We want to build a powered walking exoskeleton for small children who can't walk on their own, mainly for rehab clinics and the two research hospitals we work with. Figure on 30 a year. The child should take proper heel-to-toe steps, step sideways and sit down in it. A therapist walks behind, steadies the whole thing by hand and keeps it upright, so it doesn't have to balance.

The children weigh up to 25 kg. Hip to knee and knee to ankle each run from 165 to 205 mm, and it has to be adjusted as they grow. Allow for 175 mm across the trunk, 70 mm across the thigh just above the knee, 65 mm at the calf and 55 mm at the lower shin. The hip needs 95° forward, 15° back and 15° outward; the knee 95°, enough for sitting; the ankle 10° toes up and 20° down. Our gait people want peak torques of 45 N m sideways at the hip, 30 N m forward and back at the hip, 30 N m at the knee and 40 N m at the ankle. The therapist may push with 200 N on one grip, and no grip should sit lower than 1.1 m. They need a stop within reach of a hand, and the child mustn't sink down when it's pressed or the power fails.

Keep it to 12 kg all in, because therapists lift it. It should walk four hours on a charge, use a 25.2 V pack to suit the chargers we have, and go through an 800 mm doorway with the child in it. This is a premium product: weight and safety come before price, but don't spend money on looks. How it's made and who supplies it is up to you.

---

I start with one foot on the floor. My first mass tally already passes 12 kg, so I load the structure with 38.8 kg for child and machine together, or 381 N. With the foot 80 mm from the middle, the hip must hold 381 × 0.08 = 30 N m sideways, and 38 N m when the pelvis is set 20 mm wider on each side. With the weight on the ball of the foot, 90 mm ahead of the ankle, the ankle needs 381 × 0.09 = 34 N m. A child's leg of about 4 kg, taken as acting at the knee of a 230 mm thigh, asks 4 × 9.81 × 0.23 = 9 N m of the hip, before the machine's own shank.

That makes four driven axes in each leg. At the shortest setting the hip, knee and ankle lie 350, 200 and 50 mm above the floor.

**Hip and knee: leaving room to sit**

Both joints use one gear cartridge: a size 17 strain-wave set of 100:1 with its own crossed-roller bearing, driven through a belt by a flat 70 W motor. The belt gives 1.5:1 at the hip and 1.2:1 at the knee. At 0.128 N m and 75% efficiency the hip holds 0.128 × 150 × 0.75 = 14 N m and the knee 11.5. The 30 N m peaks ask 0.27 and 0.33 N m of the motors.

At the knee the cartridge sits on the joint. At the hip that fails: its flange reaches 39.5 mm from its centre, while the top of the thigh passes 38 mm from the hip axis as the child sits. I therefore put it 66 mm behind and 33 mm above the axis and drive the thigh through a crank, a parallel link and a fork. The crank is 28 mm long. At both ends of travel the link's lever shrinks to 28 × sin 25.4° = 12 mm, so 30 N m pulls 2.5 kN through it. On an 8 mm pin in a bush 10 mm long that is 31 MPa, which a PTFE-lined bronze bush can carry: its limit is about 140 MPa in slow swings.

**Sideways at the hip, and at the heel**

The same cartridge on the sideways axis would hold 14 N m where I need 30. A ball screw with a long lever does better. Its lever is 112 mm with the leg upright and 74 mm with the leg 20° out. With a lead of 2 mm and a 2:1 belt, a motor giving 0.075 N m holds 45 N m upright and just under 30 at 20° out. The 45 N m peak loads the screw with 45 / 0.074 = 610 N.

The ankle gets the same drive case with a smaller screw and motor, behind the heel, where it adds no width. Its lever runs from 59 to 73 mm, so 40 N m takes 680 N. It holds 17 N m with the toes up, so standing on the toes is for moments only.

Ball screws run backward under load, and the strain-wave gears can too. Every motor therefore has a spring-applied brake that shuts when power goes. Losses aside, the brakes hold 37 N m at the hip, 30 at the knee, 37 at the ankle's worst angle and 69 sideways. There a brake 22 mm wide, like the ankle's, would hold 46, barely the peak. I take one 26 mm wide: at the same pressure it can give (26 / 22)³ = 1.65 times the torque, and I ask 1.5 times, 0.15 N m.

**Getting the load round the child**

An 8 mm plate in 7075 behind the corset carries everything. Each leg swings on a hollow 42CrMo4 axle, 17 mm outside and 11 inside, in two angular-contact bearings. With the hip block set fully forward and the weight on the ball of the foot, the load acts 212 mm ahead of the first bearing: 81 N m on 398 mm³, or 203 MPa, and 305 in a hard step. Quenched and tempered, as it must be ordered, this steel yields near 750.

The thigh adjusts on a 26 × 13 mm tongue that slides in a milled channel. The tongue stands 99.5 mm outboard of the foot's middle, so one foot bends it with 38 N m, and I allow 57 for a hard step. Net of its slot and flutes the section is 525 mm³, which gives 109 MPa. 7075 yields near 500. The shank bars have rows of threads at a pitch of 10 mm. Thigh and shank each go from 150 to 230 mm. A plain inner hinge and the cuffs tie the leg's inner side in.

A 200 N push at the middle of a grip acts 667 mm above the upper clamp. That is 133 N m on a 25 × 2.5 mm tube, or 147 MPa; 6061-T6 yields at about 240. The walls step down to 2 and 1.2 mm as the moment falls. The posts stand 80 mm apart and the bows spread the grips to about 350.

**Wiring**

Central electronics would mean phases, brake, encoder and Hall wires from eight motors crossing the joints. I put a driver board at each joint instead, so one five-pole cable per joint carries power and data. The cables over hip and knee are at least 400 mm long, for plugs up to 333 mm apart. The stop button sits behind the right handle, just under the grip. Its two normally closed contacts drop the drive supply, and the brakes shut.

**Making thirty a year**

No piece repays an injection mould or a press tool. Most loaded parts are 7075, milled or turned. Flat ones start as laser-cut blanks, and most pockets have corner radii of 4 to 5 mm so that ordinary cutters fit. Folded covers and thigh rails are 5052, which bends without cracking, except the hip hood in stainless. Boxes and shrouds are printed in PA12 with walls mostly 1.4 mm thick, because slots, bosses and plug openings cost nothing extra there. Corset, straps and pads are cut flat. Motors, gears, screws, bearings, belts and battery are bought.

Cartridges and screw drives are built on the bench first, then hip block, thigh, shank and foot. Each leg hangs on the back plate with its hip, knee and ankle driver boxes already fitted; the sideways drives, battery pack, corset and cables follow. For service, the pins at the sideways drive and at the ankle rod's top have threaded ends, so a screw draws them out.

**Check against the brief**

- Child of 25 kg: met against yield in the tongue and axle as worked above. Their fatigue is still to be worked out, at the tongue's slot and the axle's sharp shoulder, which may need a radius; a proof load on the whole frame is still to be tested.
- Leg lengths: met, 150 to 230 mm. Taller children need longer bars, which this set doesn't include.
- Body widths: met, with 200 mm in the corset, 79 at the thigh, 74 at the calf (69 beside the knee pad) and 64 at the lower shin.
- Movement: met at the hip and ankle, and at the knee with the hip upright or forward, as in sitting. The hip goes 108° forward, 21° back and 20° out; the ankle 15° up and 25° down. The knee's drive allows 112°, but with the toes down the controller stops it at 106° so that the heel clears the pelvis, and 1.4° sooner for each degree the hip swings back. With the hip 15° back it therefore bends only 85°, but the 95° is asked for sitting, which never takes the hip back. A leg swings inward only when the other has stepped out.
- Peak torques: the motors and screw levers give them; the reducers and the motors' heat are to be tested.
- 200 N on a grip: met in the handle tubes, at 147 MPa; the back plate under them is to be tested. Lowest grip: met, about 1.18 m. The handles don't adjust, and at the longest leg setting their tops rise to 1.46 m, high for a short therapist. For long settings a second pair of bows, 160 mm lower, therefore comes in the box and brings the grips back to 1.18 m. Their straight runs are 50, 52 and 35 mm and their bends 40° and 33.5°, which sets the grips about 275 mm apart. They may go on only when thigh and shank together are let out by at least 90 mm, or the grips sit below 1.1 m; the bows must be marked so. The stop's lead is drawn through the new bow, its spare 165 mm tied up in the pack, and the stop is tried before a child goes in.
- Stop within reach: met. Not sinking when power goes: missed. The sideways brake holds half as much again as its peak and the hip's a quarter more, but the ankle brake covers the 34 N m of standing, not the 40 N m peak, and the knee's barely matches its peak. Both need half as much torque again, for 55 and 45 N m, which adds weight. At the knee the thigh's tongue passes 2.5 mm from the brake, so a wider one needs another place. Whether a bigger ankle brake still clears the thigh with the knee folded must be checked. Then the whole is to be tested with a loaded dummy.
- 12 kg: missed. The back comes to 3.7 kg and each leg to 5.05, so 13.8 kg in all. At least 1.8 kg must come out, plus whatever the stronger brakes and larger pack put on, first from milled parts with strength to spare; what they can give is still to be worked out.
- Four hours: missed until a test shows otherwise. 252 Wh over an estimated 62 W is 4.1 hours, too close to claim. Four hours allow 63 W, and stronger brakes at knee and ankle draw more, so the pack must grow by what the test shows.
- 25.2 V: met as nominal voltage, 7 × 3.6 V. That it suits the buyer's chargers isn't shown: seven cells charge to 29.4 V, and a charger that ends at 25.2 V is made for six. The buyer must tell us their output; if it is 25.2 V, the pack or the chargers must change.
- 800 mm doorway: met, within about 710 mm over the cable loops at the widest pelvis setting.
- Price: not costed. Eight drives and this much milling make it a premium machine.
- Safety in the clinic: open. The risk analysis and the tests to IEC 60601-1 and IEC 80601-2-78 come before release.

The model below wears the tall bows; the lower pair isn't drawn yet. It doesn't have the stronger knee and ankle brakes, the weight saving or the larger pack yet. Those two brakes, the weight, the fatigue sums, the charger question, the risk analysis and the tests named above hold up its release; the pack waits for the power test.

design.py (build123d, millimetres) builds the pieces and their assembly, and ends with product, the parts list, where each made piece names the folder of its shop programs. Its other words: bodies: what moves as one, the first standing still; joins: how the copies of a body hold; joints: a tree, each at 0 in the pose drawn; loops: pins that close a linkage; couples: gears, screws, belts and cables; cables: drawn only; order: each copy with the way it comes from, and how far; show: about six seconds of the product at work; carries: the load of its use; yearly: how many are made in a year; spec: the ratings, loads, sizes and flows of such a product; drives: what moves each axis; tools: tool points with their payload; balances: it walks, flies, swims or balances; tolerances: datums, sizes and fits that matter, by piece. Part 1 of 5:

FILE: design.py
"""Powered walking exoskeleton for small children: eight drives, a corset and two guide handles.

x runs to the wearer's left, y backward, z up. Sizes are those of the left leg; the right leg is its mirror image.
"""
import math
from collections import defaultdict
from functools import cache

from build123d import *


# ---- Axes ----
HIP_X, HIP_Z = 165, 350
KNEE_Z = 200
FOOT_X, ANKLE_Z = 80, 50
ABDUCTION_X, ABDUCTION_Z = 80, 395  # behind the corset
ABDUCTION_RANGE, HIP_RANGE, KNEE_RANGE, ANKLE_RANGE = (-10, 20), (-21, 108), (-2, 112), (-25, 15)
# At the joint: N m held, N m peak, degrees a second. Hip 0.128 N m x 150 and knee x 120 at 75%; their peaks take 7.2 and 9 A.
# Abduction 0.075 N m x 465 to 741 and ankle 0.055 N m x 370 to 465 at 85%; their peaks ask 680 N of a screw and 0.13 N m, 6 A, of its motor.
RATINGS = {"abduction": dict(rated=30, peak=45, speed=60), "hip": dict(rated=14, peak=30, speed=160), "knee": dict(rated=11.5, peak=30, speed=200), "ankle": dict(rated=18, peak=40, speed=110)}
OVERTRAVEL = 3  # the hard stops of hip and knee lie this far beyond the controller's limits
INDEX = 10  # pitch of every row of setting holes
GROWTH = 8  # steps by which thigh and shank lengthen, from 150 to 230; the longer bars for children over 105 cm are left out

# ---- Threads and fits ----
PITCH = {3: 0.5, 4: 0.7, 5: 0.8}
CLEAR = {3: 3.4, 4: 4.5, 5: 5.5}
PILOT = 2.3  # for thread-forming screws of 2.9
LEAD_IN = 0.4
PRESS = 0.02
SEAT = 0.008  # interference of a bearing's rings: m5 on shafts, N7 in bores
PLAY = 0.2
LOCATOR_D, STOP_TRACK = 4, 5.6  # dowels that take the shear off screws; the slot that a stop pin runs in

# ---- Flat motor, 45 class, and belts of 3 pitch ----
FLAT_MOTOR_D, FLAT_MOTOR_L, MOTOR_PILOT, MOTOR_CIRCLE, MOTOR_SHAFT = 43, 28, 16, 22, 4
MOTOR_SEAT, MOTOR_SLOT, MOTOR_SHIFT = 16.1, 3.2, 0.6  # a screw drive's motor slides this far either way in its slots to tension its belt
SADDLE_D, SADDLE_BOSS, SADDLE_T, BELT_TRAVEL, SADDLE_LOCKS = 29, 6, 2.5, 1.5, [(-10.5, 18), (-10.5, -18)]
BRAKE_D, BRAKE_L, BRAKE_EAR, BRAKE_HOLES, SLIM_BRAKE_L = 32, 12, 2, [(0, 22), (0, -22)], 14
BELT_PITCH, BELT_W, BELT_T, CORD_DEPTH, GROOVE_D = 3, 6, 1.2, 0.38, 1.9
GEAR_TEETH, HIP_TEETH, KNEE_TEETH = 36, 24, 30
HIP_BELT, KNEE_BELT, SCREW_BELT = 216, 225, 144

# ---- Gear cartridge of hip and knee, z from its output face ----
GEAR_RATIO = 100
GEAR_D, GEAR_FLANGE, GEAR_BODY_D, GEAR_L, GEAR_CIRCLE = 79, 10, 66, 22, 72.5
ROLLER_BORE, ROLLER_D, ROLLER_W = 50, 66, 8  # crossed-roller bearing RA5008
SPLINE_D, SPLINE_CIRCLE, SPLINE_Z, SPLINE_SCREWS = 60, 54, (13.5, 18.5), 8  # strain-wave set, size 17
FLEX_D, FLEX_BORE, FLEX_CIRCLE, FLEX_BOSS, WAVE_BORE, WAVE_CIRCLE = 43.5, 11, 19.5, 2, 15, 21
COVER_D, COVER_T, COVER_SPIGOT, O_RING_DEPTH, PINCH = 62.5, 2, 44, 1.2, 0.1
HUB_WEB, HUB_PILOT, HUB_PILOT_L, HUB_BEARING_Z = 6, 27, 3, (5, 7.5)
OUTPUT_CIRCLE, OUTPUT_ANGLES, OUTPUT_D, OUTPUT_T, OUTPUT_RELIEF = 38, (45, 90, 135, 225, 270, 315), 55, 6, 4.5
RING_T, RING_PIN_ANGLES = 4, (30, 90, 150)
INPUT_D, INPUT_BODY_D, INPUT_FLANGE_T, INPUT_BEARING_Z, INPUT_BEARING_W, INPUT_END = 6, 8, 2, 21, 5, 35
WASHER_T, WASHER_FREE, WASHER_ROOM = 0.15, 0.7, 0.4  # a wave washer takes up the stack's 0.1 either way, and loads the input bearings with 5 to 11 N
GEAR_BELT_Z, GEAR_PULLEY_Z, GEAR_GRUB_Z = 27.5, (24.3, 30.7), 32.3

# ---- Screw drive of abduction and ankle, z from its lower pivot, y from motor to screw ----
CASE_W, CASE_L, CASE_WALL, CASE_END = 38, 76, 2, 5
CASE_BOTTOM, CASE_CEILING, MOTOR_DECK, CASE_DECK, CASE_TOP = -6.5, 12.5, 16.5, 23, 31
SLIM_MOTOR_D, SLIM_TEETH, SCREW_Y = 30, 15, 16.8  # 6.6 teeth of the pinion are in mesh and carry 21 N at most, when the abduction's brake slips
SCREW_TEETH, SCREW_BELT_Z, KEEPER_W, KEEPER_T, KEEPER_HOLES = 30, 2.5, 26, 2, 18
THRUST_D, THRUST_W, THRUST_Z = 17, 6, 8  # a matched pair of angular-contact bearings 706
WINDOW_Z, GUARD_WALL, GUARD_SCREW, GUARD_SEAT, SCREW_STOP_T, SCREW_FOOT = (5.5, 19), 1.2, (0, -1.9), 9.5, 1.5, -4.8
SLEEVE_TOP, TOWER_BACK, SHROUD_SCREWS = 44, -3, [(-5, 27), (5, 27)]
ROD_D, ROD_FLATS, ROD_HEAD, NOSE_L = 22, 20, 6, 8
PIVOT_D, BUSH_D, BUSH_L, CHEEK_T = 5, 7, 4, 6
# length between pivots, stroke, ball screw, its lead and tip, the rod's bore and where it ends, nut (diameter, from, to, nose thread),
# motor length, its brake's diameter, the shroud's top, and the middle of the driver box on it
ABDUCTOR = dict(name="Abduction", length=126, stroke=(-34, 20.5), screw=10, lead=2, tip=99.5, bore=(12, 138), nut=(21, 57, 77, 18), motor=55, brake=26, top=90, box=(2, 56))
ANKLE_DRIVE = dict(name="Ankle", length=109, stroke=(-31, 16.5), screw=8, lead=2, tip=86, bore=(9, 117.5), nut=(16, 54, 69, 14), motor=44, brake=22, top=78, box=(13, 44.5))
ABDUCTOR_AT, ABDUCTOR_TILT = (161, 120.5, 482), 28
HEEL_Y, HEEL_Z, HEEL_SHANK = 66, 16, 8  # lower pivot of the ankle drive

# ---- Hip block, points as (y, z) from the hip axis ----
HIP_GAP, PLATE_T, HIP_END_R = 50, 5, 35
NOSE_Y = -7  # the nose stands back, to leave a finger room under the thigh crown even at the hard stop
HIP_OUTLINE = [(NOSE_Y - 1, 0), (10.8, -33.2), (101, -4, 30), (164, -4, 10), (164, 110, 6), (62, 110, 3), (44, 77, 4), (NOSE_Y - 1, 69, 26)]
HIP_GEAR, HIP_MOTOR_ANGLE = (66, 33), 0
LEVER_R, LEVER_ANGLE, LEVER_END_R = 28, 160, 9
LINK_T, LINK_PIN, LINK_BUSH = 10, 8, 10
FORK_W, FORK_SLOT, FORK_R, FORK_DROP = 32, 18, 14, 38
STUB_D, STUB_SHANK = 20, 12
BEARING_CHEEK_R, BEARING_CHEEK_T, CHEEK_CIRCLE, CHEEK_ANGLES, CHEEK_PIN_ANGLES, STOP_R = 33, 8, 52, (110, 180, 250), (90, 270), 24
CHEEK_VOID_W, CHEEK_VOID_ANGLES = 10.5, (130.5, 159.5)  # two slots lighten the cheek between its screws
SPACER, SPACER_W, SPACER_HOLES, HIP_CAP_ANGLE, PLATE_SKIN = 10, 8, 9, 80, 1.2
NOSE_SPACER, BROW_SPACER, BACK_SPACER, BELLY_SPACER, CHIN_SPACER = (NOSE_Y + 7.5, 46), (71, 105), (158, 85), (156, 8), (42, -12)
HOOD_T, GUARD_T = 0.6, 0.8
HOOD_PATH = [(NOSE_Y + 12, 40.7), (NOSE_Y, 40.7, 2), (NOSE_Y, 68, 24), (44.5, 76, 2), (63, 110.3, 2), (76, 110.3)]
BELLY_PATH = [(67, 99.6), (163.4, 99.6, 2), (163.4, -3.5, 10.5), (101, -3.5, 2), (57, -17.4, 2), (36, -17.4)]
GUARD_PATH, GUARD_SLOT = [(47, -6.6), (36, -6.6, 2), (36, 10.5, 2), (15.5, 51.4, 2), (NOSE_Y + 3, 51.4)], 11.2
LUG_BAR_Z, LUG_BAR_T, LUG_T, LUG_SCREWS = 106, 8, 5, (-24, 6)
DEPTH_STEPS = 3  # the hip block moves forward on arm and lug bar alike, so the abduction drive stays under its clevis

ARM_Y, ARM_L, ARM_W, ARM_H, ARM_HUB_R, ARM_PAD_T = 88, 49, 36, 36, 19, 6
ARM_SCREWS_Y, ARM_SCREWS_Z, ARM_BEARINGS = (8, 28), (-24, 24), (0, 32)
AXLE_D, AXLE_BORE, AXLE_FLANGE_D, AXLE_FLANGE_T, AXLE_HOLES, AXLE_WASHER = 17, 11, 38, 6, 20, 2.5

# ---- Thigh, points as (y, z) from the knee axis ----
KNEE_GEAR_X, KNEE_MOTOR_ANGLE = 137, 120
DOG_ANGLE, DOG_H, HORN_R = 66, 8, 38.5  # the knee's hard stop; a runaway at full speed brings it 135 N m, 3.9 kN, at most
HORN_BUFFER, BUFFER_END, BUFFER_PROUD = (8, 4, 5), 36.5, 1.5  # it meets the dog half a degree past the controller's limit
TONGUE_W, TONGUE_X, TONGUE_END, TONGUE_SCREWS = 26, (173, 186), 0, [(0, 85), (0, 96)]
TONGUE_RAMP, TONGUE_LEAD = (33, 42), (1, 1)  # the tongue blends into the fork's side between these depths under the hip axis; its lead-in leaves the lower washer a flat seat at the longest setting
FLUTE_W, FLUTE_DEPTH, FLUTE_L = 7, 6, 84  # a flute lightens each edge of the tongue along its neutral plane, and stops below the slot's upper end
CHANNEL_W, CHANNEL_Z, CHANNEL_SCREWS = 32, (79, 103.5), [(y, z) for y in (-10, 10) for z in (84, 97)]
CARRIER_T, CARRIER_BAY_R = 12, 4.2  # the carrier keeps its plate's thickness under the channel, and in two ribs that run from there round the gear
FRONT_RIB, REAR_RIB = [(-CHANNEL_W / 2, 79, 2), (-5, 68, 8), (-5, 44, 10), (-24, 30)], [(37, 11), (36, 18, 3), (26, 29, 8), (CHANNEL_W / 2, 72, 20)]  # their outer edges
CARRIER_BAYS = [[(0, 41), (19, 34), (11, 74), (0, 74)], [(-5, 81), (5, 81), (5, 100), (-5, 100)], [(24, 41), (35, 41), (35, 68), (18, 68)],
                [(-26, 80), (-17, 80), (-17, 100), (-26, 100)], [(-50, 30), (-24, 30), (-54, 48)], [(-14, 45), (-5.5, 45), (-5.5, 68), (-14, 68)]]  # pocketed to a skin, which keeps fingers from the belt
SHELL_X, SHELL_Y, SHELL_Z, SHELL_WALL = (131, 194), (-62, 42), (-2, 106), 1.5
BARREL_R, PULLEY_ROOM = 42, 1.5  # the knee's pulley runs this far from the barrel's end
SHELL_OUTLET = (25, 183.5)  # y and x of the motor cable
SHELL_POSTS, STANDOFFS, STOP_POST = [(-40, 25), (20, 97), (-30, 93)], [(-39, 97), (30, 92)], (32.5, 34)
RAIL_EDGE, RAIL_Y, RAIL_T, RAIL_Z = 107, -63, 2, (-3, 105.5)
RAIL_X, RAIL_KINK, RAIL_R = 114, -48, 40  # its web stands back from the leg and ends in a disc about the knee axis, which the calf slides on
PAD_T, KNEE_PAD_R = 2, 41
RAIL_HOLE_X, RAIL_FIRST, RAIL_HOLES = 121, 10, 9
INDEX_BAR, CROWN_T, CROWN_SCREWS = (8, 6, 101), 6, [(158, -7), (158, 7)]
CUFF_WALL, CUFF_FRONT, SHIN_CUFF_R, THIGH_CUFF_R, LINER_T, RIVET_Y = 3, -24, 32, 36, 4, -17
THIGH_CUFF_W, THIGH_CUFF_BACK, THIGH_CUFF_SCREWS, THIGH_STRAP_Z = 93, 41, (38, 68), 61  # 85 inside the band, for the thigh just above the knee of a child of 105 cm
BAND_T, BAND_Z, BAND_FOOT, BAND_LINER = 4, (47, 75), 31, 3  # the thigh cuff is a metal band
UPRIGHT_T, UPRIGHT_CRANK = 6, 24  # the inner upright is cranked round the cuff
RIVET_D, RIVET_CAP, RIVET_PITCH, STRAP_END, PUNCH_D, PUNCH_PITCH = 4, 10, 13, 12, 3, 7
LEATHER_W, LEATHER_T, WEBBING_W, WEBBING_T, STRAP_T = 30, 2.5, 25, 1.5, 2

# ---- Shank and foot, heights from the floor ----
BAR_W, BAR_T, SHANK_GAP = 24, 6, 78
BAR_VOID_D, BAR_VOID_Z = 12, 64  # lightens the bar just above the ankle, where it is bent least
SHANK_SCREWS, SHIN_CUFF_SCREWS, SHIN_CUFF_BACK, SHIN_STRAP_Z, HEEL_STRAP_Z = (87, 117), [(-7, 94), (-7, 142)], 38, 119, 76
SHIN_CUFF_TOP, CALF_WING_TOP = 148, 203  # the cuff grips the slim part of the shank; above it soft wings leave the calf 74
GUIDE_Z, GUIDE_T, GUIDE_SCREWS = 147, 3, (129, 139)
BRIDGE_Y, BRIDGE_T, BRIDGE_H, BRIDGE_SCREWS = 42, 7, (-17, 7), (-13, 3)
BRIDGE_PIN_Y, BRIDGE_FOOT = 34.5, (8.5, 5)  # two dowels in each foot of the bridge take the twist of the ankle rod and of the inner bar off its screws
BRIDGE_PIN_ZONE = 0.04  # position tolerance of their holes, which are reamed through jig bushes
BRACKET_T, HINGE_GAP, HINGE_SHANK, ANKLE_STOP_R = 7, 1, 8, 27
SOLE_T, TREAD_T, TOE_Y, SOLE_HEEL_Y, SOLE_W, SOLE_SCREWS = 3, 1.5, -130, 70, 76, (-26, 26)  # the heel reaches under the ankle drive and the centre of mass
FOOT_RIVET, FOOT_TAB_X, FOOT_STRAP_TILT, FOOT_ARCH, FOOT_BUCKLE_X = (-55, 18), 50, 40, 52, -4
PATCH_WRAP = 28  # degrees of the foot strap's arch under its patch
SOLE_VOIDS = {-116: (-15, 0, 15), -38: (-22, -7, 8), -14: (-22, -7, 8), 0: (-22, -7, 8), 56: (-15, 0, 15)}  # rows of holes over the tread, where the plate is bent least
SNAP = (49, 7)
SOLE_PADS, SOLE_LEADS, INSOLE_T, LEAD_CLIP = (-90, 20), (22, 40), 2, (52, 19)

MAGNET_D, MAGNET_T, MAGNET_GAP, ENCODER_W, ENCODER_SEAT, CAP_SCREWS, CAP_EAR = 6, 2.5, 0.5, 16, 3.1, 37, 4
HOLDER_D, HOLDER_L = 8, 4.5
GROMMET_D, PHASE_GROMMET_D = 13, 17  # the grommets are split, and their holes pass the leads' plugs
HIP_GROMMET, THIGH_GROMMET, PHASE_GROMMET = (60, -4), (27, 77), (105, 88)

# ---- Driver boxes: x backward, y up, z outward ----
BOX_H, BOX_L, HIP_BOX_L, BOX_DEPTH, TRAY_DEPTH, LID_DEPTH, WALL = 70, 80, 118, 35, 9, 19, 1.4
BOARD_L, BOARD_W, BOARD_T, BOARD_HOLES = 72, 62, 1.6, (63, 53)
BOX_MOUNTS, BOX_LEAD, LID_SEAT, LAMP_X = [(-10, -18), (-10, 18), (10, -18)], (-20, 26), 2, -33
HIP_BOX_Y, HIP_BOX_MOUNTS, HIP_BOX_LEAD, HIP_BOARD_X = 90, [(x, y) for x in (3, 44) for y in (-30, 30)], (18, -26), 19
PHASE_INLET = (-2, 24)  # x and z where the hip motor's wires enter the top of their box
TRAY_MOUNTS = [(-21, -17), (-21, 13), (21, -17)]
KNEE_BOX, PLUG_WAY = (-10, 40), (14, 11, 2)  # the largest plug of a lead passes this opening
SOCKET_W, SOCKET_L, SOCKET_OUT, SOCKET_IN, SOCKET_EDGE, PLUG_Z = 12, 20, 15, 5, 21, 22
SOCKET_SCREWS, SOCKET_FLANGE, SOCKET_BOSS, DISTRIBUTOR_W = 30, 3, 7.5, 22
DRIVER_PORTS = dict(bus=(15, -2), motor=(-13, 23), feedback=(-6, -26), encoder=(8.5, -26), sole=(20.5, -26), brake=(-31, 13))  # plugs on a driver board

# ---- Back frame, handles, corset ----
BACK_Y, BACK_T = 72, 8  # each wing is twisted by 60 N m in stance
POST_PINS = (485, 512)  # keep a handle from turning in its clamps
CLEVIS_FOOT, CLEVIS_H, WING_END = (58, 80), 18, 101
CLEVIS_SCREWS, CLEVIS_DROP, CLEVIS_FLANGE = [(64, 0), (74, 0), (74, -22)], 28, 10  # the lower screw takes the rod's prying, 1.3 kN at most, when the brake slips
KEY_Z, KEY_W, KEY_H = -10, 6, 2.5  # the clevis's tenon lies in a keyway along the wing and takes the rod's shear and its twist of 26 N m
KEY_PLAY, KEY_PLACE = 0.08, 0.02  # the tenon goes in by hand at every pelvis width; each of its flanks is held this close
TUBE_D, TUBE_WALL, POST_X, POST_Z = 25, 2.5, 40, (418, 712)
HANDLE_RUNS, HANDLE_BENDS, HANDLE_R, GRIP_TUBE_L = (100, 187, 53), (29, -22.5), 100, 180  # the lower bows in the box have runs of 50, 52, 35 and bends of 40, -33.5
GRIP_D, GRIP_L, GRIP_END, SPIGOT_COLLAR, SPIGOT_SCREW = 38, 125, 4, 2, 14
SPIGOT_L, GRIP_SPIGOT_L, SPIGOT_PLAY, REAMED = 90, 56, 0.05, 0.5
BOW_WALL, GRIP_WALL = 2, 1.2  # the walls step down with the bending moment: 200 N at a grip gives 148 MPa in the post, 139 in the bow and 55 under the grip
CLAMP_Z, CLAMP_W, CLAMP_H, CLAMP_SCREWS, CLAMP_GAP = (432, 565), 46, 14, 35, 0.5
PACK_Y, PACK_Z, PACK_W, PACK_H, PACK_DEPTH, PACK_FLOOR = 111, 500, 146, 164, 48, 1.6
PACK_POSTS, PACK_SCREWS = (18, 118), [(-60, 0), (60, 0), (0, 62)]
BATTERY, BATTERY_Y, PACK_BOARD, PACK_BOARD_Z = (151, 73, 44), -41.8, (36, 41), 8
BAY_W, BAY_TOP = 159, -1.5  # the pack is wider round the battery, below the swing of the abduction drives
STOP_INLET, POWER_AT, JACK_AT, PACK_OUTLET = (16, 2), (-46, 14), (-18, 14), (20, 34)
STOP_SIDE, STOP_Z, POD_H, POD_DEPTH = -1, 42, 32, 45  # the stop button stands behind the right handle, just under its grip
POWER_PORTS = dict(battery=(-30, 12), charge=(-30, -17), switch=(-20, 25), stop=(-8, 25), main=(9, 25), left=(30, 6.5), right=(30, -6.5), left_bus=(28.5, 18), right_bus=(28.5, -17))
MAIN_PORT, MAIN_BUZZER, MAIN_LAMP = (7, -25), (25, 2), (22, 15)
CORSET_W, CORSET_FRONT, CORSET_Z, CORSET_BACK_TOP, CORSET_R = 214, -52, (356, 548), 598, (56, 36)
CORSET_T, CORSET_SHELL_T, CORSET_LINER_T, CORSET_SHELL_TOP, CORSET_RIVETS = 1, 2, 4, 587, [(44, 557), (56, 579)]  # cloth on a plastic shell, lined with foam; rivets as angle and height
GROIN_Y, GROIN_Z, GROIN_R, GROIN_SOFT = 4, 428, 18, 11  # the shell is cut away over the thighs, to clear one of 95 at full flexion; foam and cloth reach past its edge
SEAT_Z, SEAT_W, SEAT_BUCKLE_Z, SEAT_SCREWS = 313, 38, 383, 54  # the crotch lies 36 under the hip axis
APRON_T, APRON_WRAP, APRON_Z, APRON_NOTCH, BINDING_W, BINDING_TURN = 4, 36, (326, 550), 346, 10, 14
CORSET_SCREWS = [(x, z) for x in (-40, 40) for z in (462, 535)]
BELT_ROWS, BUCKLE_X, BUCKLE_L, SHIN_BUCKLE_L, BUCKLE_H, BUCKLE_LAP = (386, 492), 47, 52, 42, 34, 8
LADDER, LADDER_H, LADDER_R = 11, 5, 2.3  # a strap turns round the bar of its buckle this far from the end, and comes back this much higher
BELLY_PAD, CHEST_PAD, PAD_RISE, CLOTH_T = (140, 66, 439), (66, 36, 529), 11, 1  # width, height, centre height

# ---- Worked out from the sizes above ----
BACK_REAR = BACK_Y + BACK_T
POST_Y = BACK_REAR + TUBE_D / 2
HIP_GEAR_X = HIP_X + HIP_GAP / 2 - GEAR_FLANGE
HIP_FACE = HIP_GAP / 2 + PLATE_T
ARM_REACH = HIP_X - HIP_FACE - ABDUCTION_X
CARRIER_X = KNEE_GEAR_X + GEAR_FLANGE
BARREL_X = KNEE_GEAR_X + INPUT_END + PULLEY_ROOM + SHELL_WALL
COVER_SHOULDER = INPUT_BEARING_Z + INPUT_BEARING_W + WASHER_ROOM
THIGH_L = HIP_Z - KNEE_Z
THIGH_CUFF_X = RAIL_X - THIGH_CUFF_W / 2
INNER_HINGE_X = FOOT_X - SHANK_GAP / 2 - 2 * BAR_T - HINGE_GAP
LINK_L = math.hypot(*HIP_GEAR)
CLEVIS_X = ABDUCTOR_AT[0] - ABDUCTOR["length"] * math.sin(math.radians(ABDUCTOR_TILT))
CLEVIS_Z = ABDUCTOR_AT[2] + ABDUCTOR["length"] * math.cos(math.radians(ABDUCTOR_TILT))
BRIDGE_Z = HEEL_Z + ANKLE_DRIVE["length"]
BRACKET_IN = SHANK_GAP / 2 + BAR_T + HINGE_GAP
SOLE_HOLES = [(side * (BRACKET_IN + BRACKET_T / 2), y) for side in (1, -1) for y in SOLE_SCREWS]
TRUNNION_END = ROD_FLATS / 2 + PLAY + CHEEK_T
STOP_SPAN = HIP_RANGE[1] - HIP_RANGE[0] + 2 * OVERTRAVEL
STOP_MIDDLE = -90 - sum(HIP_RANGE) / 2
DOG_SPREAD = DOG_ANGLE + 90 - KNEE_RANGE[1] - OVERTRAVEL
HORN_PLACE = Rot(0, 0, DOG_ANGLE + DOG_SPREAD + 90 - KNEE_RANGE[0] + OVERTRAVEL)
KNOB_Z = RAIL_FIRST + (RAIL_HOLES - 1) * INDEX
INDEX_BAR_Y = RAIL_Y + RAIL_T + INDEX_BAR[1] / 2
MOTOR_FACE = GEAR_FLANGE + PLATE_T - SADDLE_BOSS
BRAKE_Z = GEAR_BELT_Z + BELT_W / 2 + 2 - MOTOR_FACE
KEEPER_Z = THRUST_Z + 2 * THRUST_W
APRON_FRONT = CORSET_FRONT - APRON_T
PACK_OUTLETS = [Plane((side * PACK_W / 2, *PACK_OUTLET), (0, 1, 0), (side, 0, 0)) for side in (1, -1)]
CUT = Mode.SUBTRACT


# ---- Patterns and sketches ----
def polar(radius, angle, centre=(0, 0)):
    return centre[0] + radius * math.cos(math.radians(angle)), centre[1] + radius * math.sin(math.radians(angle))


def ring(diameter, count, start=0, centre=(0, 0)):
    return [polar(diameter / 2, start + 360 * k / count, centre) for k in range(count)]


def corners(width, height, centre=(0, 0)):
    return [(centre[0] + i * width / 2, centre[1] + j * height / 2) for i in (-1, 1) for j in (-1, 1)]


def rivet_pair(y=0, z=0):
    return ring(RIVET_PITCH, 2, 90, (y, z))


def in_pack(point, side):
    """Where a point of the power board (side 1) or the main board (-1) lies in the pack."""
    return side * PACK_BOARD[0] - point[1], PACK_BOARD[1] + point[0]


def tip_radius(teeth):
    return teeth * BELT_PITCH / math.tau - CORD_DEPTH


def belt_centres(length, small, large):
    free = length - (small + large) * BELT_PITCH / 2
    return round((free + math.sqrt(free**2 - 2 * ((large - small) * BELT_PITCH / math.pi) ** 2)) / 4, 1)


HIP_CENTRES, KNEE_CENTRES = belt_centres(HIP_BELT, HIP_TEETH, GEAR_TEETH), belt_centres(KNEE_BELT, KNEE_TEETH, GEAR_TEETH)
SLIM_MOTOR_Y = SCREW_Y - belt_centres(SCREW_BELT, SLIM_TEETH, SCREW_TEETH)
OUTPUT_HOLES = [polar(OUTPUT_CIRCLE / 2, angle) for angle in OUTPUT_ANGLES]
OUTPUT_PINS, SPLINE_HOLES, FLEX_HOLES = ring(OUTPUT_CIRCLE, 2), ring(SPLINE_CIRCLE, SPLINE_SCREWS), ring(FLEX_CIRCLE, SPLINE_SCREWS)
CHEEK_PINS = [polar(CHEEK_CIRCLE / 2, angle) for angle in CHEEK_PIN_ANGLES]
SHANK_HOLES = range(SHANK_SCREWS[0], SHANK_SCREWS[1] + GROWTH * INDEX + 1, INDEX)
CHEEK_HOLES = [polar(CHEEK_CIRCLE / 2, STOP_MIDDLE + angle) for angle in CHEEK_ANGLES]
LUG_BAR_HOLES = [(ABDUCTOR_AT[1] + y, LUG_BAR_Z) for y in LUG_SCREWS]
LUG_BAR_ROW = sorted({(y + k * INDEX, z) for y, z in LUG_BAR_HOLES for k in range(DEPTH_STEPS + 1)})
BOX_GROMMET = (HIP_BOX_Y + HIP_BOX_LEAD[0], HIP_GEAR[1] + HIP_BOX_LEAD[1])
LEVER_PIN, RING_PINS, WAVE_HOLES = polar(LEVER_R, LEVER_ANGLE), [polar(GEAR_CIRCLE / 2, angle) for angle in RING_PIN_ANGLES], ring(WAVE_CIRCLE, 4)
SPIGOT_HOLES = ring(SPIGOT_COLLAR + 2 * SPIGOT_SCREW, 2, 90)
MIDDLE = [(0, 0)]


def rounding(before, corner, after):
    """Start, middle and end of the arc at a corner (x, y, radius)."""
    here = Vector(*corner[:2])
    if len(corner) < 3:
        return here, here, here
    back, on = (Vector(*before[:2]) - here).normalized(), (Vector(*after[:2]) - here).normalized()
    half = math.acos(back.dot(on)) / 2
    reach = corner[2] / math.tan(half)
    return here + back * reach, here + (back + on).normalized() * (corner[2] / math.sin(half) - corner[2]), here + on * reach


def outline(*points):
    """A sketch through corners (x, y) or (x, y, radius)."""
    arcs = [rounding(points[k - 1], point, points[(k + 1) % len(points)]) for k, point in enumerate(points)]
    with BuildSketch() as sketch:
        with BuildLine():
            for k, (start, middle, end) in enumerate(arcs):
                if (arcs[k - 1][2] - start).length > 1e-6:
                    Line(arcs[k - 1][2], start)
                if (end - start).length > 1e-6:
                    ThreePointArc(start, middle, end)
        make_face()
    return sketch.sketch


def oblong(x0, x1, y0, y1, radius=0):
    return outline(*[(x, y, radius)[: 3 if radius else 2] for x, y in ((x0, y0), (x1, y0), (x1, y1), (x0, y1))])


def panel(width, height, radius=0, centre=(0, 0)):
    return oblong(centre[0] - width / 2, centre[0] + width / 2, centre[1] - height / 2, centre[1] + height / 2, radius)


def discs(points, diameter):
    with BuildSketch() as sketch:
        with Locations(*points):
            Circle(diameter / 2)
    return sketch.sketch


def lobe(a, radius_a, b, radius_b):
    """Two circles and the tangents between them."""
    heading = math.degrees(math.atan2(b[1] - a[1], b[0] - a[0]))
    spread = math.degrees(math.acos((radius_a - radius_b) / math.dist(a, b)))
    with BuildSketch() as sketch:
        with BuildLine():
            first = ThreePointArc(*[polar(radius_a, heading + turn, a) for turn in (spread, 180, -spread)])
            second = ThreePointArc(*[polar(radius_b, heading + turn, b) for turn in (-spread, 0, spread)])
            Line(first @ 1, second @ 0)
            Line(second @ 1, first @ 0)
        make_face()
    return sketch.sketch


def sector(start, end):
    return outline((0, 0), *[polar(GEAR_D, start + (end - start) * k / 3) for k in range(4)])


def ribbon(path, thickness):
    """The section of a bent sheet or strap about its middle line of corners (x, y, radius)."""
    points = [Vector(*point[:2]) for point in path]
    ways = [(b - a).normalized() for a, b in zip(points, points[1:])]
    sides = {1: [], -1: []}
    for point, corner, before, after in zip(points, path, ways[:1] + ways, ways + ways[-1:]):
        out = Vector(-before.Y - after.Y, before.X + after.X) / (1 + before.dot(after))
        for side, edge in sides.items():
            at = point + out * (side * thickness / 2)
            edge.append((at.X, at.Y, *[r - side * math.copysign(thickness / 2, before.cross(after).Z) for r in corner[2:]]))
    return outline(*sides[-1], *reversed(sides[1]))


def horseshoe(width, front, back, radius):
    return [(-width / 2, front), (-width / 2, back, radius), (width / 2, back, radius), (width / 2, front)]


# ---- Features, each added to the piece that is being built ----
def pad(sketch, start, end, plane=Plane.XY, mode=Mode.ADD):
    extrude(plane.offset(start) * sketch, end - start, dir=plane.z_dir, mode=mode)


def pocket(sketch, start, end, plane=Plane.XY):
    pad(sketch, start, end, plane, CUT)


def drilled(points, diameter, start, end, plane=Plane.XY):
    pocket(discs(points, diameter), start, end, plane)


def turned(*profile, at=(0, 0), plane=Plane.XY, mode=Mode.ADD):
    """Revolves corners (diameter, z) or (diameter, z, radius)."""
    origin = plane.from_local_coords(at)
    section = Plane(origin, plane.x_dir, -plane.y_dir) * outline(*[(d / 2, *rest) for d, *rest in profile])
    revolve(section, Axis(origin, plane.z_dir), mode=mode)


def bored(points, diameter, mouth, floor, plane=Plane.XY):
    """A seat with a lead-in at its mouth."""
    lead = math.copysign(LEAD_IN, floor - mouth)
    for point in points:
        turned((0, mouth), (diameter + 2 * LEAD_IN, mouth), (diameter, mouth + lead), (diameter, floor), (0, floor), at=point, plane=plane, mode=CUT)


def tapped(points, size, mouth, end, plane=Plane.XY):
    """A blind thread, with its core hole two pitches deeper and the drill's point."""
    way, core = math.copysign(1, end - mouth), size - PITCH[size]
    floor = end + way * 2 * PITCH[size]
    for point in points:
        turned((0, mouth), (size, mouth), (size, end), (core, end), (core, floor), (0, floor + way * 0.3 * core), at=point, plane=plane, mode=CUT)


def countersunk(points, size, mouth, end, plane=Plane.XY):
    """A clearance hole for an ISO 10642 head."""
    head = 2.24 * size
    cone = mouth + math.copysign((head - CLEAR[size]) / 2, end - mouth)
    for point in points:
        turned((0, mouth), (head, mouth), (CLEAR[size], cone), (CLEAR[size], end), (0, end), at=point, plane=plane, mode=CUT)


def gear_mount(centre, angle, centres, clock=0):
    """The seat of a gear cartridge in a plate, and the slot in which its motor's saddle slides."""
    motor, half = polar(centres, angle, centre), PLATE_T / 2
    near, far = (polar(way * BELT_TRAVEL, angle, motor) for way in (-1, 1))
    drilled([centre], GEAR_BODY_D + PLAY, -half, half)
    drilled(ring(GEAR_CIRCLE, 6, clock, centre), 3, -half, half)
    pocket(lobe(near, SADDLE_D / 2 + PLAY, far, SADDLE_D / 2 + PLAY), -half, half)
    drilled([polar(y, angle + 90, polar(-x, angle, motor)) for x, y in SADDLE_LOCKS], 4, -half, half)


def mirrored(piece):
    with BuildPart() as part:
        add(piece)
        mirror(about=Plane.XZ, mode=Mode.REPLACE)
    return part.part


# ---- Gear cartridge ----
def make_gear_housing():
    groove = SPLINE_Z[1] + O_RING_DEPTH
    with BuildPart() as part:
        turned((ROLLER_D + 2 * LEAD_IN, PINCH), (GEAR_D, PINCH), (GEAR_D, GEAR_FLANGE), (GEAR_BODY_D, GEAR_FLANGE), (GEAR_BODY_D, GEAR_FLANGE + PLATE_T), (GEAR_BODY_D - 2, GEAR_FLANGE + PLATE_T + 1),
               (GEAR_BODY_D - 2, GEAR_L), (COVER_SPIGOT, GEAR_L), (COVER_SPIGOT, groove),  # the wave generator goes in here, once the splines are in mesh
               (49, groove), (49, SPLINE_Z[1]),  # O-ring 46 x 1.5
               (SPLINE_D, SPLINE_Z[1]), (SPLINE_D, ROLLER_W + LEAD_IN), (SPLINE_D + 2 * LEAD_IN, ROLLER_W), (ROLLER_D, ROLLER_W), (ROLLER_D, PINCH + LEAD_IN))
        drilled(ring(GEAR_CIRCLE, 6), CLEAR[3], 0, GEAR_FLANGE)
        drilled(RING_PINS, LOCATOR_D - PRESS, 0, GEAR_FLANGE)
        countersunk(SPLINE_HOLES[::2], 3, GEAR_L, SPLINE_Z[1])
        drilled(SPLINE_HOLES[1::2], CLEAR[3], SPLINE_Z[1], GEAR_L)
    return part.part


def make_gear_cover():
    """Set on flange sealant; it slips over the input shaft's bearing and its wave washer."""
    foot, top, seat_end = SPLINE_Z[1] + O_RING_DEPTH, GEAR_L + COVER_T, COVER_SHOULDER
    with BuildPart() as part:
        turned((COVER_SPIGOT - 4, foot), (COVER_SPIGOT - 1, foot), (COVER_SPIGOT - PRESS, foot + 0.5), (COVER_SPIGOT - PRESS, GEAR_L), (COVER_D, GEAR_L), (COVER_D, top),
               (18, top), (18, seat_end + 2), (10, seat_end + 2), (10, seat_end),  # lip seal 6 x 10 x 2
               (13 + SEAT, seat_end), (13 + SEAT, INPUT_BEARING_Z + LEAD_IN), (13 + 2 * LEAD_IN, INPUT_BEARING_Z), (COVER_SPIGOT - 4, INPUT_BEARING_Z))  # bearing 686
        countersunk(SPLINE_HOLES[1::2], 3, top, GEAR_L)
    return part.part


def make_output_hub():
    rim, (floor, mouth) = ROLLER_W + 1.5, HUB_BEARING_Z
    with BuildPart() as part:
        turned((0, -HUB_PILOT_L), (HUB_PILOT - 1, -HUB_PILOT_L), (HUB_PILOT - 0.04, 0.5 - HUB_PILOT_L), (HUB_PILOT - 0.04, PINCH), (ROLLER_BORE - 1, PINCH), (ROLLER_BORE + SEAT, PINCH + 0.5),
               (ROLLER_BORE + SEAT, ROLLER_W), (OUTPUT_D, ROLLER_W), (OUTPUT_D, rim), (FLEX_D + 2, rim), (FLEX_D + 2, HUB_WEB),
               (FLEX_BORE - SEAT, HUB_WEB), (FLEX_BORE - SEAT, mouth),  # centres the flexspline
               (8 + 2 * LEAD_IN, mouth), (8 - SEAT, mouth - LEAD_IN), (8 - SEAT, floor), (7, floor), (7, floor - 1), (0, floor - 1))  # bearing MR85
        drilled(OUTPUT_HOLES, 4, 0, HUB_WEB)
        drilled(OUTPUT_PINS, LOCATOR_D - PRESS, 0, HUB_WEB)
        drilled(FLEX_HOLES, 4, -HUB_PILOT_L, HUB_WEB)
    return part.part


def make_bearing_ring():
    with BuildPart() as part:
        pad(discs(MIDDLE, GEAR_D), 0, RING_T)
        drilled(MIDDLE, SPLINE_D + 1, 0, RING_T)
        countersunk(ring(GEAR_CIRCLE, 6), 3, 0, RING_T)
    return part.part


def make_stop_ring():
    """The knee's bearing ring. Its dog stops the bracket's horn when straight and its arm when bent; three dowels pass the blow to the housing in shear."""
    with BuildPart() as part:
        add(make_bearing_ring())
        with BuildSketch() as dog:
            Circle(GEAR_D / 2)
            Circle((SPLINE_D + 1) / 2, mode=CUT)
            with Locations((0, BAR_W / 2 / math.sin(math.radians(DOG_SPREAD)))):
                add(sector(90 - DOG_SPREAD, 90 + DOG_SPREAD), mode=Mode.INTERSECT)
        extrude(dog.sketch, -DOG_H)
        drilled(RING_PINS, LOCATOR_D + PRESS, -DOG_H, RING_T)
    return part.part


def make_input_shaft():
    (start, shoulder), face, journal = HUB_BEARING_Z, SPLINE_Z[1], INPUT_D + SEAT / 2
    back, spigot = face + INPUT_FLANGE_T, face - 2
    with BuildPart() as part:
        turned((0, start), (4, start), (5 - SEAT, start + 0.5), (5 - SEAT, shoulder), (INPUT_D, shoulder),  # slips into the hub's bearing
               (INPUT_D, spigot), (WAVE_BORE - 1, spigot), (WAVE_BORE - SEAT, spigot + 0.5), (WAVE_BORE - SEAT, face), (28.5, face), (28.5, back),  # wave generator of a CSD-17
               (INPUT_BODY_D, back), (INPUT_BODY_D, INPUT_BEARING_Z), (journal, INPUT_BEARING_Z), (journal, INPUT_BEARING_Z + INPUT_BEARING_W),
               (INPUT_D - SEAT, INPUT_BEARING_Z + INPUT_BEARING_W + 0.2), (INPUT_D - SEAT, INPUT_END - 0.5), (INPUT_D - 1, INPUT_END), (0, INPUT_END))
        countersunk(WAVE_HOLES, 3, back, face)
        pocket(oblong(2.5, 5, -4, 4), GEAR_PULLEY_Z[1], INPUT_END)  # flat for the pulley's set screw
    return part.part


def belt_grooves(teeth, start, end):
    with BuildSketch() as grooves:
        with PolarLocations(tip_radius(teeth) + 0.3, teeth):
            SlotOverall(3, GROOVE_D)
    pocket(grooves.sketch, start, end)


def make_gear_pulley():
    (start, end), tip, web = GEAR_PULLEY_Z, 2 * tip_radius(GEAR_TEETH), COVER_SHOULDER + 2.6
    with BuildPart() as part:
        turned((26, start), (tip, start), (tip, end), (16, end), (16, INPUT_END), (INPUT_D, INPUT_END), (INPUT_D, web), (26, web))
        belt_grooves(GEAR_TEETH, start, end)
        drilled([(0, GEAR_GRUB_Z)], 3, 0, 8, Plane.YZ)
    return part.part


def make_motor_saddle():
    """Carries a flat motor and its brake, and slides in the plate to tension the belt; x points to the gear."""
    top = SADDLE_BOSS + SADDLE_T
    with BuildPart() as part:
        pad(discs(MIDDLE, SADDLE_D), 0, SADDLE_BOSS)
        pad(outline((15, -9, 8), (15, 9, 8), (3.5, 27, 4), (-16.5, 22, 4), (-16.5, -22, 4), (3.5, -27, 4)), SADDLE_BOSS, top)
        pad(discs(BRAKE_HOLES, 7), top, BRAKE_Z)
        bored(MIDDLE, MOTOR_PILOT + 0.05, 0, top)
        drilled(ring(MOTOR_CIRCLE, 3), CLEAR[3], 0, top)
        for x, y in SADDLE_LOCKS:
            pocket(lobe((x - BELT_TRAVEL, y), CLEAR[4] / 2, (x + BELT_TRAVEL, y), CLEAR[4] / 2), 0, top)
        tapped(BRAKE_HOLES, 3, BRAKE_Z, BRAKE_Z - 7)
    return part.part


# ---- Screw drive ----
def motor_slot(x, y, width):
    return lobe((x, y - MOTOR_SHIFT), width / 2, (x, y + MOTOR_SHIFT), width / 2)


def make_drive_case():
    half, x, y = CASE_L / 2, CASE_W / 2 - CASE_WALL, CASE_L / 2 - CASE_END
    screw, motor, rib = [(0, SCREW_Y)], (0, SLIM_MOTOR_Y), SCREW_Y + KEEPER_W / 2 + 0.4
    with BuildPart() as part:
        pad(panel(CASE_W, CASE_L), CASE_BOTTOM, CASE_DECK)
        pad(oblong(-9, 9, rib, half - WALL, 1), CASE_DECK, CASE_TOP)
        pocket(panel(2 * x, 2 * y, 5.5), CASE_BOTTOM, CASE_CEILING)
        pad(discs(screw, THRUST_D + 4), THRUST_Z - 1.5, CASE_CEILING)
        pocket(oblong(-x, x, -y, rib, 5.5), KEEPER_Z, CASE_DECK)
        pocket(oblong(-x, x, -y, SCREW_Y - KEEPER_W / 2, 5.5), MOTOR_DECK, CASE_DECK)
        pocket(motor_slot(*motor, SLIM_MOTOR_D + 2 * PLAY), MOTOR_DECK, CASE_DECK)
        pocket(oblong(-15, 15, *WINDOW_Z, 3), y - GUARD_WALL - 0.5, half, Plane.XZ)  # window above the belt
        bored(screw, THRUST_D + SEAT, KEEPER_Z, THRUST_Z)
        drilled(screw, 14, CASE_BOTTOM, THRUST_Z)
        pocket(motor_slot(*motor, MOTOR_SEAT), CASE_CEILING, MOTOR_DECK)
        for point in ring(MOTOR_CIRCLE, 3, 90, motor):
            pocket(motor_slot(*point, MOTOR_SLOT), CASE_CEILING, MOTOR_DECK)
        pocket(oblong(-MOTOR_SLOT / 2, MOTOR_SLOT / 2, SLIM_MOTOR_Y, SLIM_MOTOR_Y + MOTOR_CIRCLE / 2), CASE_CEILING, MOTOR_DECK)  # the middle slot opens into the seat
        drilled([*corners(KEEPER_HOLES, KEEPER_HOLES, *screw), GUARD_SCREW], 3, CASE_CEILING, KEEPER_Z)
        drilled(SHROUD_SCREWS, 3, -half, -rib, Plane.XZ)
        for side in (1, -1):
            bored(MIDDLE, BUSH_D, side * half, side * y, Plane.XZ)
            drilled([(SCREW_Y, SCREW_BELT_Z)], CLEAR[3], side * x, side * CASE_W, Plane.YZ)  # for the pulley's set screw and its key
    return part.part


def make_belt_guard():
    """Slides up into the case and shuts its bottom and its window; a screw between the belt's strands holds it."""
    x, y = CASE_W / 2 - CASE_WALL - 0.3, CASE_L / 2 - CASE_END - PLAY
    with BuildPart() as part:
        pad(panel(2 * x, 2 * y, 5.4), CASE_BOTTOM, CASE_CEILING - 0.3)
        pocket(panel(2 * (x - GUARD_WALL), 2 * (y - GUARD_WALL), 4.2), CASE_BOTTOM + GUARD_WALL, CASE_CEILING)
        pocket(oblong(-CASE_W, CASE_W, 7 - y, CASE_L), SCREW_BELT_Z - 4, CASE_CEILING)
        pad(oblong(-10, 10, -y, GUARD_WALL - y), 0, MOTOR_DECK - 0.3)
        pad(discs([GUARD_SCREW], 8.4), CASE_BOTTOM, CASE_CEILING)
        drilled([GUARD_SCREW], 6, CASE_BOTTOM, GUARD_SEAT)
        drilled([GUARD_SCREW], CLEAR[3], GUARD_SEAT, CASE_CEILING)
    return part.part


def make_screw_stop():  # the abduction's ball nut meets it 1.5 degrees past the inward limit
    with BuildPart() as part:
        pad(discs(MIDDLE, ABDUCTOR["bore"][0] - 0.6), 0, SCREW_STOP_T)
        drilled(MIDDLE, 4.2, 0, SCREW_STOP_T)
    return part.part


def make_bearing_keeper():
    with BuildPart() as part:
        pad(panel(KEEPER_W, KEEPER_W, 3), 0, KEEPER_T)
        drilled(MIDDLE, 14, 0, KEEPER_T)
        countersunk(corners(KEEPER_HOLES, KEEPER_HOLES), 3, KEEPER_T, 0)
    return part.part


def push_rod(drive, waist):
    """Screwed onto the ball nut's nose and closed at its top; the screw passes between its two trunnion bushes."""
    (nut, _, start, thread), (bore, end), pivot = drive["nut"], drive["bore"], drive["length"]
    shank, knob, head = nut + 1, bore + 3, pivot - 4
    with BuildPart() as part:
        turned((thread, start), (shank - 1, start), (shank, start + 0.5), *waist, (shank, head - (ROD_D - shank) / 2), (ROD_D, head), (ROD_D, pivot + ROD_HEAD - 1), (ROD_D - 2, pivot + ROD_HEAD),
               (knob, pivot + ROD_HEAD), (knob, end + 0.5), (knob - 2, end + 1.5), (0, end + 1.5), (0, end), (bore, end), (bore, start + NOSE_L + 3), (thread, start + NOSE_L + 3))
        for side in (1, -1):
            pocket(oblong(-ROD_D, ROD_D, pivot - 11, pivot + ROD_HEAD), side * ROD_FLATS / 2, side * ROD_D, Plane.XZ)
        drilled([(0, pivot)], BUSH_D, -ROD_D, ROD_D, Plane.XZ)
    return part.part


def make_abduction_rod():
    return push_rod(ABDUCTOR, [(ROD_D, 112.5), (16, 112.5), (16, 120), (ROD_D, 120)])


def make_ankle_rod():
    return push_rod(ANKLE_DRIVE, [])


def shroud(drive, mounts, way, towers):
    """Covers motor and brake. Nut and rod slide in its tube and never leave it, so the screw is shut in over the whole stroke."""
    x, y, (box_y, box_z) = CASE_W / 2, CASE_L / 2, drive["box"]
    bore, mouth = drive["nut"][0] + 1.6, drive["nut"][1] + drive["stroke"][1] + 0.8
    mounts = [(box_y + u, box_z + v) for u, v in mounts]
    for inset, mode in ((0, Mode.ADD), (WALL, CUT)):
        pad(panel(CASE_W - 2 * inset, CASE_L - 2 * inset, 2 - inset), CASE_DECK, SLEEVE_TOP - inset, mode=mode)
        for half, front, radius, top in towers:
            pad(oblong(inset - half, half - inset, front + inset, TOWER_BACK - inset, radius - inset), CASE_DECK, top - inset, mode=mode)
    pad(discs([(0, SCREW_Y)], bore + 2.4), SLEEVE_TOP, mouth)
    bored([(0, SCREW_Y)], bore, SLEEVE_TOP - WALL, mouth)
    for side in (1, -1):  # the driver box goes on either side
        pad(discs(mounts, 6), side * 12, side * x, Plane.YZ)
        drilled(mounts, PILOT, side * 12, side * x, Plane.YZ)
        pocket(panel(*PLUG_WAY, (way, box_z + BOX_LEAD[1])), side * 15, side * x, Plane.YZ)
    drilled(SHROUD_SCREWS, CLEAR[3], -y, WALL - y, Plane.XZ)


def make_motor_shroud():
    with BuildPart() as part:
        shroud(ABDUCTOR, BOX_MOUNTS, ABDUCTOR["box"][0] + BOX_LEAD[0], [(CASE_W / 2, -CASE_L / 2, 2, ABDUCTOR["top"])])
        fillet(part.edges().group_by(Axis.Z)[-1], 1.5)
    return part.part


def make_ankle_shroud():  # drawn in round the brake, to clear the thigh when the knee is folded
    hood, top = ANKLE_DRIVE["brake"] / 2 + WALL + 0.3, ANKLE_DRIVE["top"]
    with BuildPart() as part:
        shroud(ANKLE_DRIVE, TRAY_MOUNTS, -12, [(CASE_W / 2, -CASE_L / 2, 2, MOTOR_DECK + ANKLE_DRIVE["motor"] + 2), (CASE_W / 2, -24, 2, top), (hood, SLIM_MOTOR_Y - MOTOR_SHIFT - hood, 12, top)])
    return part.part

# ---- Hip block ----
def hip_plate(inside, *pockets):
    half = PLATE_T / 2
    pad(outline(*HIP_OUTLINE), -half, half)
    pad(discs(MIDDLE, 2 * HIP_END_R), -half, half)
    drilled(MIDDLE, 27, -half, half)
    drilled(CHEEK_HOLES, CLEAR[3], -half, half)
    drilled([polar(CHEEK_CIRCLE / 2, STOP_MIDDLE + angle) for angle in CHEEK_PIN_ANGLES], LOCATOR_D + PRESS, -half, half)
    drilled([NOSE_SPACER, BROW_SPACER, BACK_SPACER, BELLY_SPACER, CHIN_SPACER, *LUG_BAR_ROW], CLEAR[4], -half, half)
    for points in pockets:
        pocket(outline(*[(*point, 4.2) for point in points]), inside * half, inside * (PLATE_SKIN - half))
    with BuildSketch() as relief:  # behind the stop pin's track, where the cheek carries the load
        SlotArc(Edge.make_circle(HIP_END_R - 8, start_angle=STOP_MIDDLE - 68, end_angle=STOP_MIDDLE + 68), 10)
    pocket(relief.sketch, inside * half, inside * (PLATE_SKIN - half))


@cache
def make_hip_outer_plate_left():
    half = PLATE_T / 2
    with BuildPart() as part:
        hip_plate(-1, [(8, 35), (25, 28), (27, 50), (41, 70), (8, 64)], [(52, 75), (93, 70), (93, 98), (64, 98)], [(104, 56), (129, 57), (129, 68), (151, 68), (151, 98), (118, 98), (118, 78), (99, 70)])
        gear_mount(HIP_GEAR, HIP_MOTOR_ANGLE, HIP_CENTRES)
        drilled([(HIP_BOX_Y + u, HIP_GEAR[1] + v) for u, v in HIP_BOX_MOUNTS], 3, -half, half)
        drilled([BOX_GROMMET], GROMMET_D, -half, half)
        drilled([PHASE_GROMMET], PHASE_GROMMET_D, -half, half)
    return part.part


def make_hip_outer_plate_right():
    return mirrored(make_hip_outer_plate_left())


@cache
def make_hip_inner_plate_left():
    half = PLATE_T / 2
    with BuildPart() as part:
        hip_plate(1, [(8, 35), (22, 30), (44, 70), (8, 64)], [(29, 30), (84, 52), (84, 98), (66, 98)], [(36, 0), (60, 6), (84, 4), (84, 45), (31, 24)],
                  *[[(front, low), (back, low), (back, high), (front, high)] for front, back in ((100, 112), (122, 150)) for low, high in ((1, 14), (28, 62), (76, 99))])
        drilled(ring(CAP_SCREWS, 2, HIP_CAP_ANGLE), 3, -half, half)
        drilled(sorted({(ARM_Y + y + k * INDEX, ABDUCTION_Z - HIP_Z + z) for y in ARM_SCREWS_Y for k in range(DEPTH_STEPS + 1) for z in ARM_SCREWS_Z}), 5, -half, half)  # pelvis depth
        drilled([HIP_GROMMET], GROMMET_D, -half, half)  # encoder lead
    return part.part


def make_hip_inner_plate_right():
    return mirrored(make_hip_inner_plate_left())


def make_bearing_cheek():
    with BuildPart() as part:
        pad(discs(MIDDLE, 2 * BEARING_CHEEK_R), 0, BEARING_CHEEK_T)
        bored(MIDDLE, 32 - SEAT, BEARING_CHEEK_T, 1)  # bearing 6804
        drilled(MIDDLE, 28, 0, 1)
        with BuildSketch():
            SlotArc(Edge.make_circle(STOP_R, start_angle=-STOP_SPAN / 2, end_angle=STOP_SPAN / 2), STOP_TRACK)  # the stop pin's track
        extrude(amount=BEARING_CHEEK_T, mode=CUT)
        drilled([polar(CHEEK_CIRCLE / 2, angle) for angle in CHEEK_ANGLES], 3, 0, BEARING_CHEEK_T)
        for side in (1, -1):
            start, end = (polar(STOP_R + 0.5, side * angle) for angle in CHEEK_VOID_ANGLES)
            pocket(lobe(start, CHEEK_VOID_W / 2, end, CHEEK_VOID_W / 2), 0, BEARING_CHEEK_T)
        bored(CHEEK_PINS, LOCATOR_D - PRESS, BEARING_CHEEK_T, 0)
    return part.part


def make_hip_spacer():
    half = HIP_GAP / 2
    with BuildPart() as part:
        pad(panel(SPACER_W, SPACER), -half, half)
        for side in (1, -1):
            tapped(MIDDLE, 4, side * half, side * (half - 9))
        drilled([(0, -SPACER_HOLES), (0, SPACER_HOLES)], 3, -SPACER, SPACER, Plane.XZ)
    return part.part


def make_lug_bar():
    middle, level = HIP_X - ABDUCTOR_AT[0], HIP_Z + LUG_BAR_Z - ABDUCTOR_AT[2]
    inner, top, bottom = CASE_L / 2 + PLAY, level + LUG_BAR_T / 2, level - LUG_BAR_T / 2
    with BuildPart() as part:
        pad(panel(HIP_GAP, 2 * (inner + LUG_T), centre=(middle, 0)), bottom, top)
        pocket(panel(HIP_GAP - 14, 2 * inner - 8, 6, (middle, 0)), bottom, top)
        for side in (1, -1):
            pad(outline((-20, bottom), (20, bottom), (20, top), (15, top, 4.5), (0, 17, 6), (-15, top, 4.5), (-20, top)), side * inner, side * (inner + LUG_T), Plane.XZ)
            bored(MIDDLE, PIVOT_D - PRESS, side * (inner + LUG_T), side * inner, Plane.XZ)
        drilled([(side * y, level) for y in LUG_SCREWS for side in (1, -1)], 4, -HIP_GAP, HIP_GAP, Plane.YZ)  # it is turned round for the right leg
    return part.part


def make_hip_hood():
    half = HIP_GAP / 2 - PLAY
    (y0, z0, _), (y1, z1, _) = HOOD_PATH[3:5]
    brow = Plane((y1, z1, 0), (y1 - y0, z1 - z0, 0), (z1 - z0, y0 - y1, 0))
    with BuildPart() as part:
        pad(ribbon(HOOD_PATH, HOOD_T), -half, half)
        for side in (1, -1):  # round shoulders beside the top tab
            pocket(outline((-12, side * half), (-2, side * half, 8), (-2, side * 15), (20, side * 15), (20, side * 30), (-12, side * 30)), -2, 20, brow)
        for y, z in (NOSE_SPACER, BROW_SPACER):
            drilled([(y, -SPACER_HOLES), (y, SPACER_HOLES)], CLEAR[3], -z - 7, -z + 7, Plane.XZ)
    return part.part


def make_hip_belly():
    half = HIP_GAP / 2 - PLAY
    with BuildPart() as part:
        pad(ribbon(BELLY_PATH, GUARD_T), -half, half)
        drilled([(CHIN_SPACER[0], side * SPACER_HOLES) for side in (1, -1)], CLEAR[3], -CHIN_SPACER[1], SPACER - CHIN_SPACER[1], Plane.XZ)
        drilled([(BROW_SPACER[0], side * SPACER_HOLES) for side in (1, -1)], CLEAR[3], -BROW_SPACER[1], HIP_END_R, Plane.XZ)  # the driver passes through the floor
        drilled([(BACK_SPACER[1], side * SPACER_HOLES) for side in (1, -1)], CLEAR[3], BACK_SPACER[0], BACK_SPACER[0] + SPACER, Plane.YZ)
    return part.part


@cache
def make_crank_guard_left():
    """Shuts the crank off from the fork's opening; only the link passes it"""
    half, slot = HIP_GAP / 2 - PLAY, GUARD_SLOT / 2
    (y, z), rim = HIP_GEAR, HIP_GEAR_X - HIP_X - RING_T - 0.5
    across = Plane((y / 2, z / 2, 0), (-z, y, 0), (y, z, 0))
    link = across.to_local_coords(Vector(*LEVER_PIN)).X
    with BuildPart() as part:
        pad(ribbon(GUARD_PATH, GUARD_T), -half, half)
        pocket(oblong(4.5, LEVER_R + slot, -slot, slot), -2, 2, across)
        pocket(oblong(link - slot, link + slot, 0, half), -2, 2, across)  # it slides in over the link
        pocket(oblong(-5, link, rim, half), -2, 2, across)  # the gear's flange
        pocket(oblong(30, 40, 5, z / 2), rim, half)
        for y, z in (NOSE_SPACER, CHIN_SPACER):
            drilled([(y, -SPACER_HOLES), (y, SPACER_HOLES)], CLEAR[3], -z - 7, -z, Plane.XZ)
    return part.part


def make_crank_guard_right():
    return mirrored(make_crank_guard_left())


def make_hip_crank():
    middle = HIP_X - HIP_GEAR_X
    far = middle - LINK_T / 2 - 5
    with BuildPart() as part:
        pad(discs(MIDDLE, OUTPUT_D), -OUTPUT_T, 0)
        with BuildSketch(Plane.XY.offset(-OUTPUT_T)) as web:
            Circle(OUTPUT_D / 2)
            add(lobe((0, 0), 24, (LEVER_R, 0), LEVER_END_R))
            fillet(web.vertices().filter_by(lambda v: 15 < v.X < 27), 8)
        extrude(amount=OUTPUT_T - OUTPUT_RELIEF)
        pad(lobe((-17, 0), LEVER_END_R, (LEVER_R, 0), LEVER_END_R), far, -OUTPUT_RELIEF)
        pocket(oblong(-13, 50, middle - LINK_T / 2 - PLAY, middle + LINK_T / 2 + PLAY, 4.5), -10, 10, Plane.XZ)
        drilled([(-2, 0), (12, 0)], 10, far, middle)
        bored(MIDDLE, HUB_PILOT, 0, -HUB_PILOT_L - 0.5)
        drilled(OUTPUT_HOLES, CLEAR[4], -OUTPUT_T, 0)
        for point, end in zip(OUTPUT_PINS, (middle, far)):
            drilled([point], LOCATOR_D, end, 0)
        drilled([(LEVER_R, 0)], 12, -OUTPUT_RELIEF, 0)
        bored([(LEVER_R, 0)], LINK_PIN - PRESS, far, -OUTPUT_RELIEF)
    return part.part


def make_hip_link():
    eyes = [(0, 0), (LINK_L, 0)]
    with BuildPart() as part:
        with BuildSketch() as shape:
            with Locations(*eyes):
                Circle(8.5)
            Rectangle(LINK_L, 9, align=(Align.MIN, Align.CENTER))
            fillet(shape.vertices().filter_by(lambda v: abs(v.Y) > 1), 6)
        extrude(amount=LINK_T / 2, both=True)
        bored(eyes, LINK_BUSH, LINK_T / 2, -LINK_T / 2)
    return part.part


def make_link_spacer():
    with BuildPart() as part:
        length = (FORK_SLOT - LINK_T) / 2 - 0.1
        turned((LINK_PIN + PLAY, 0), (14, 0), (14, length), (LINK_PIN + PLAY, length))
    return part.part
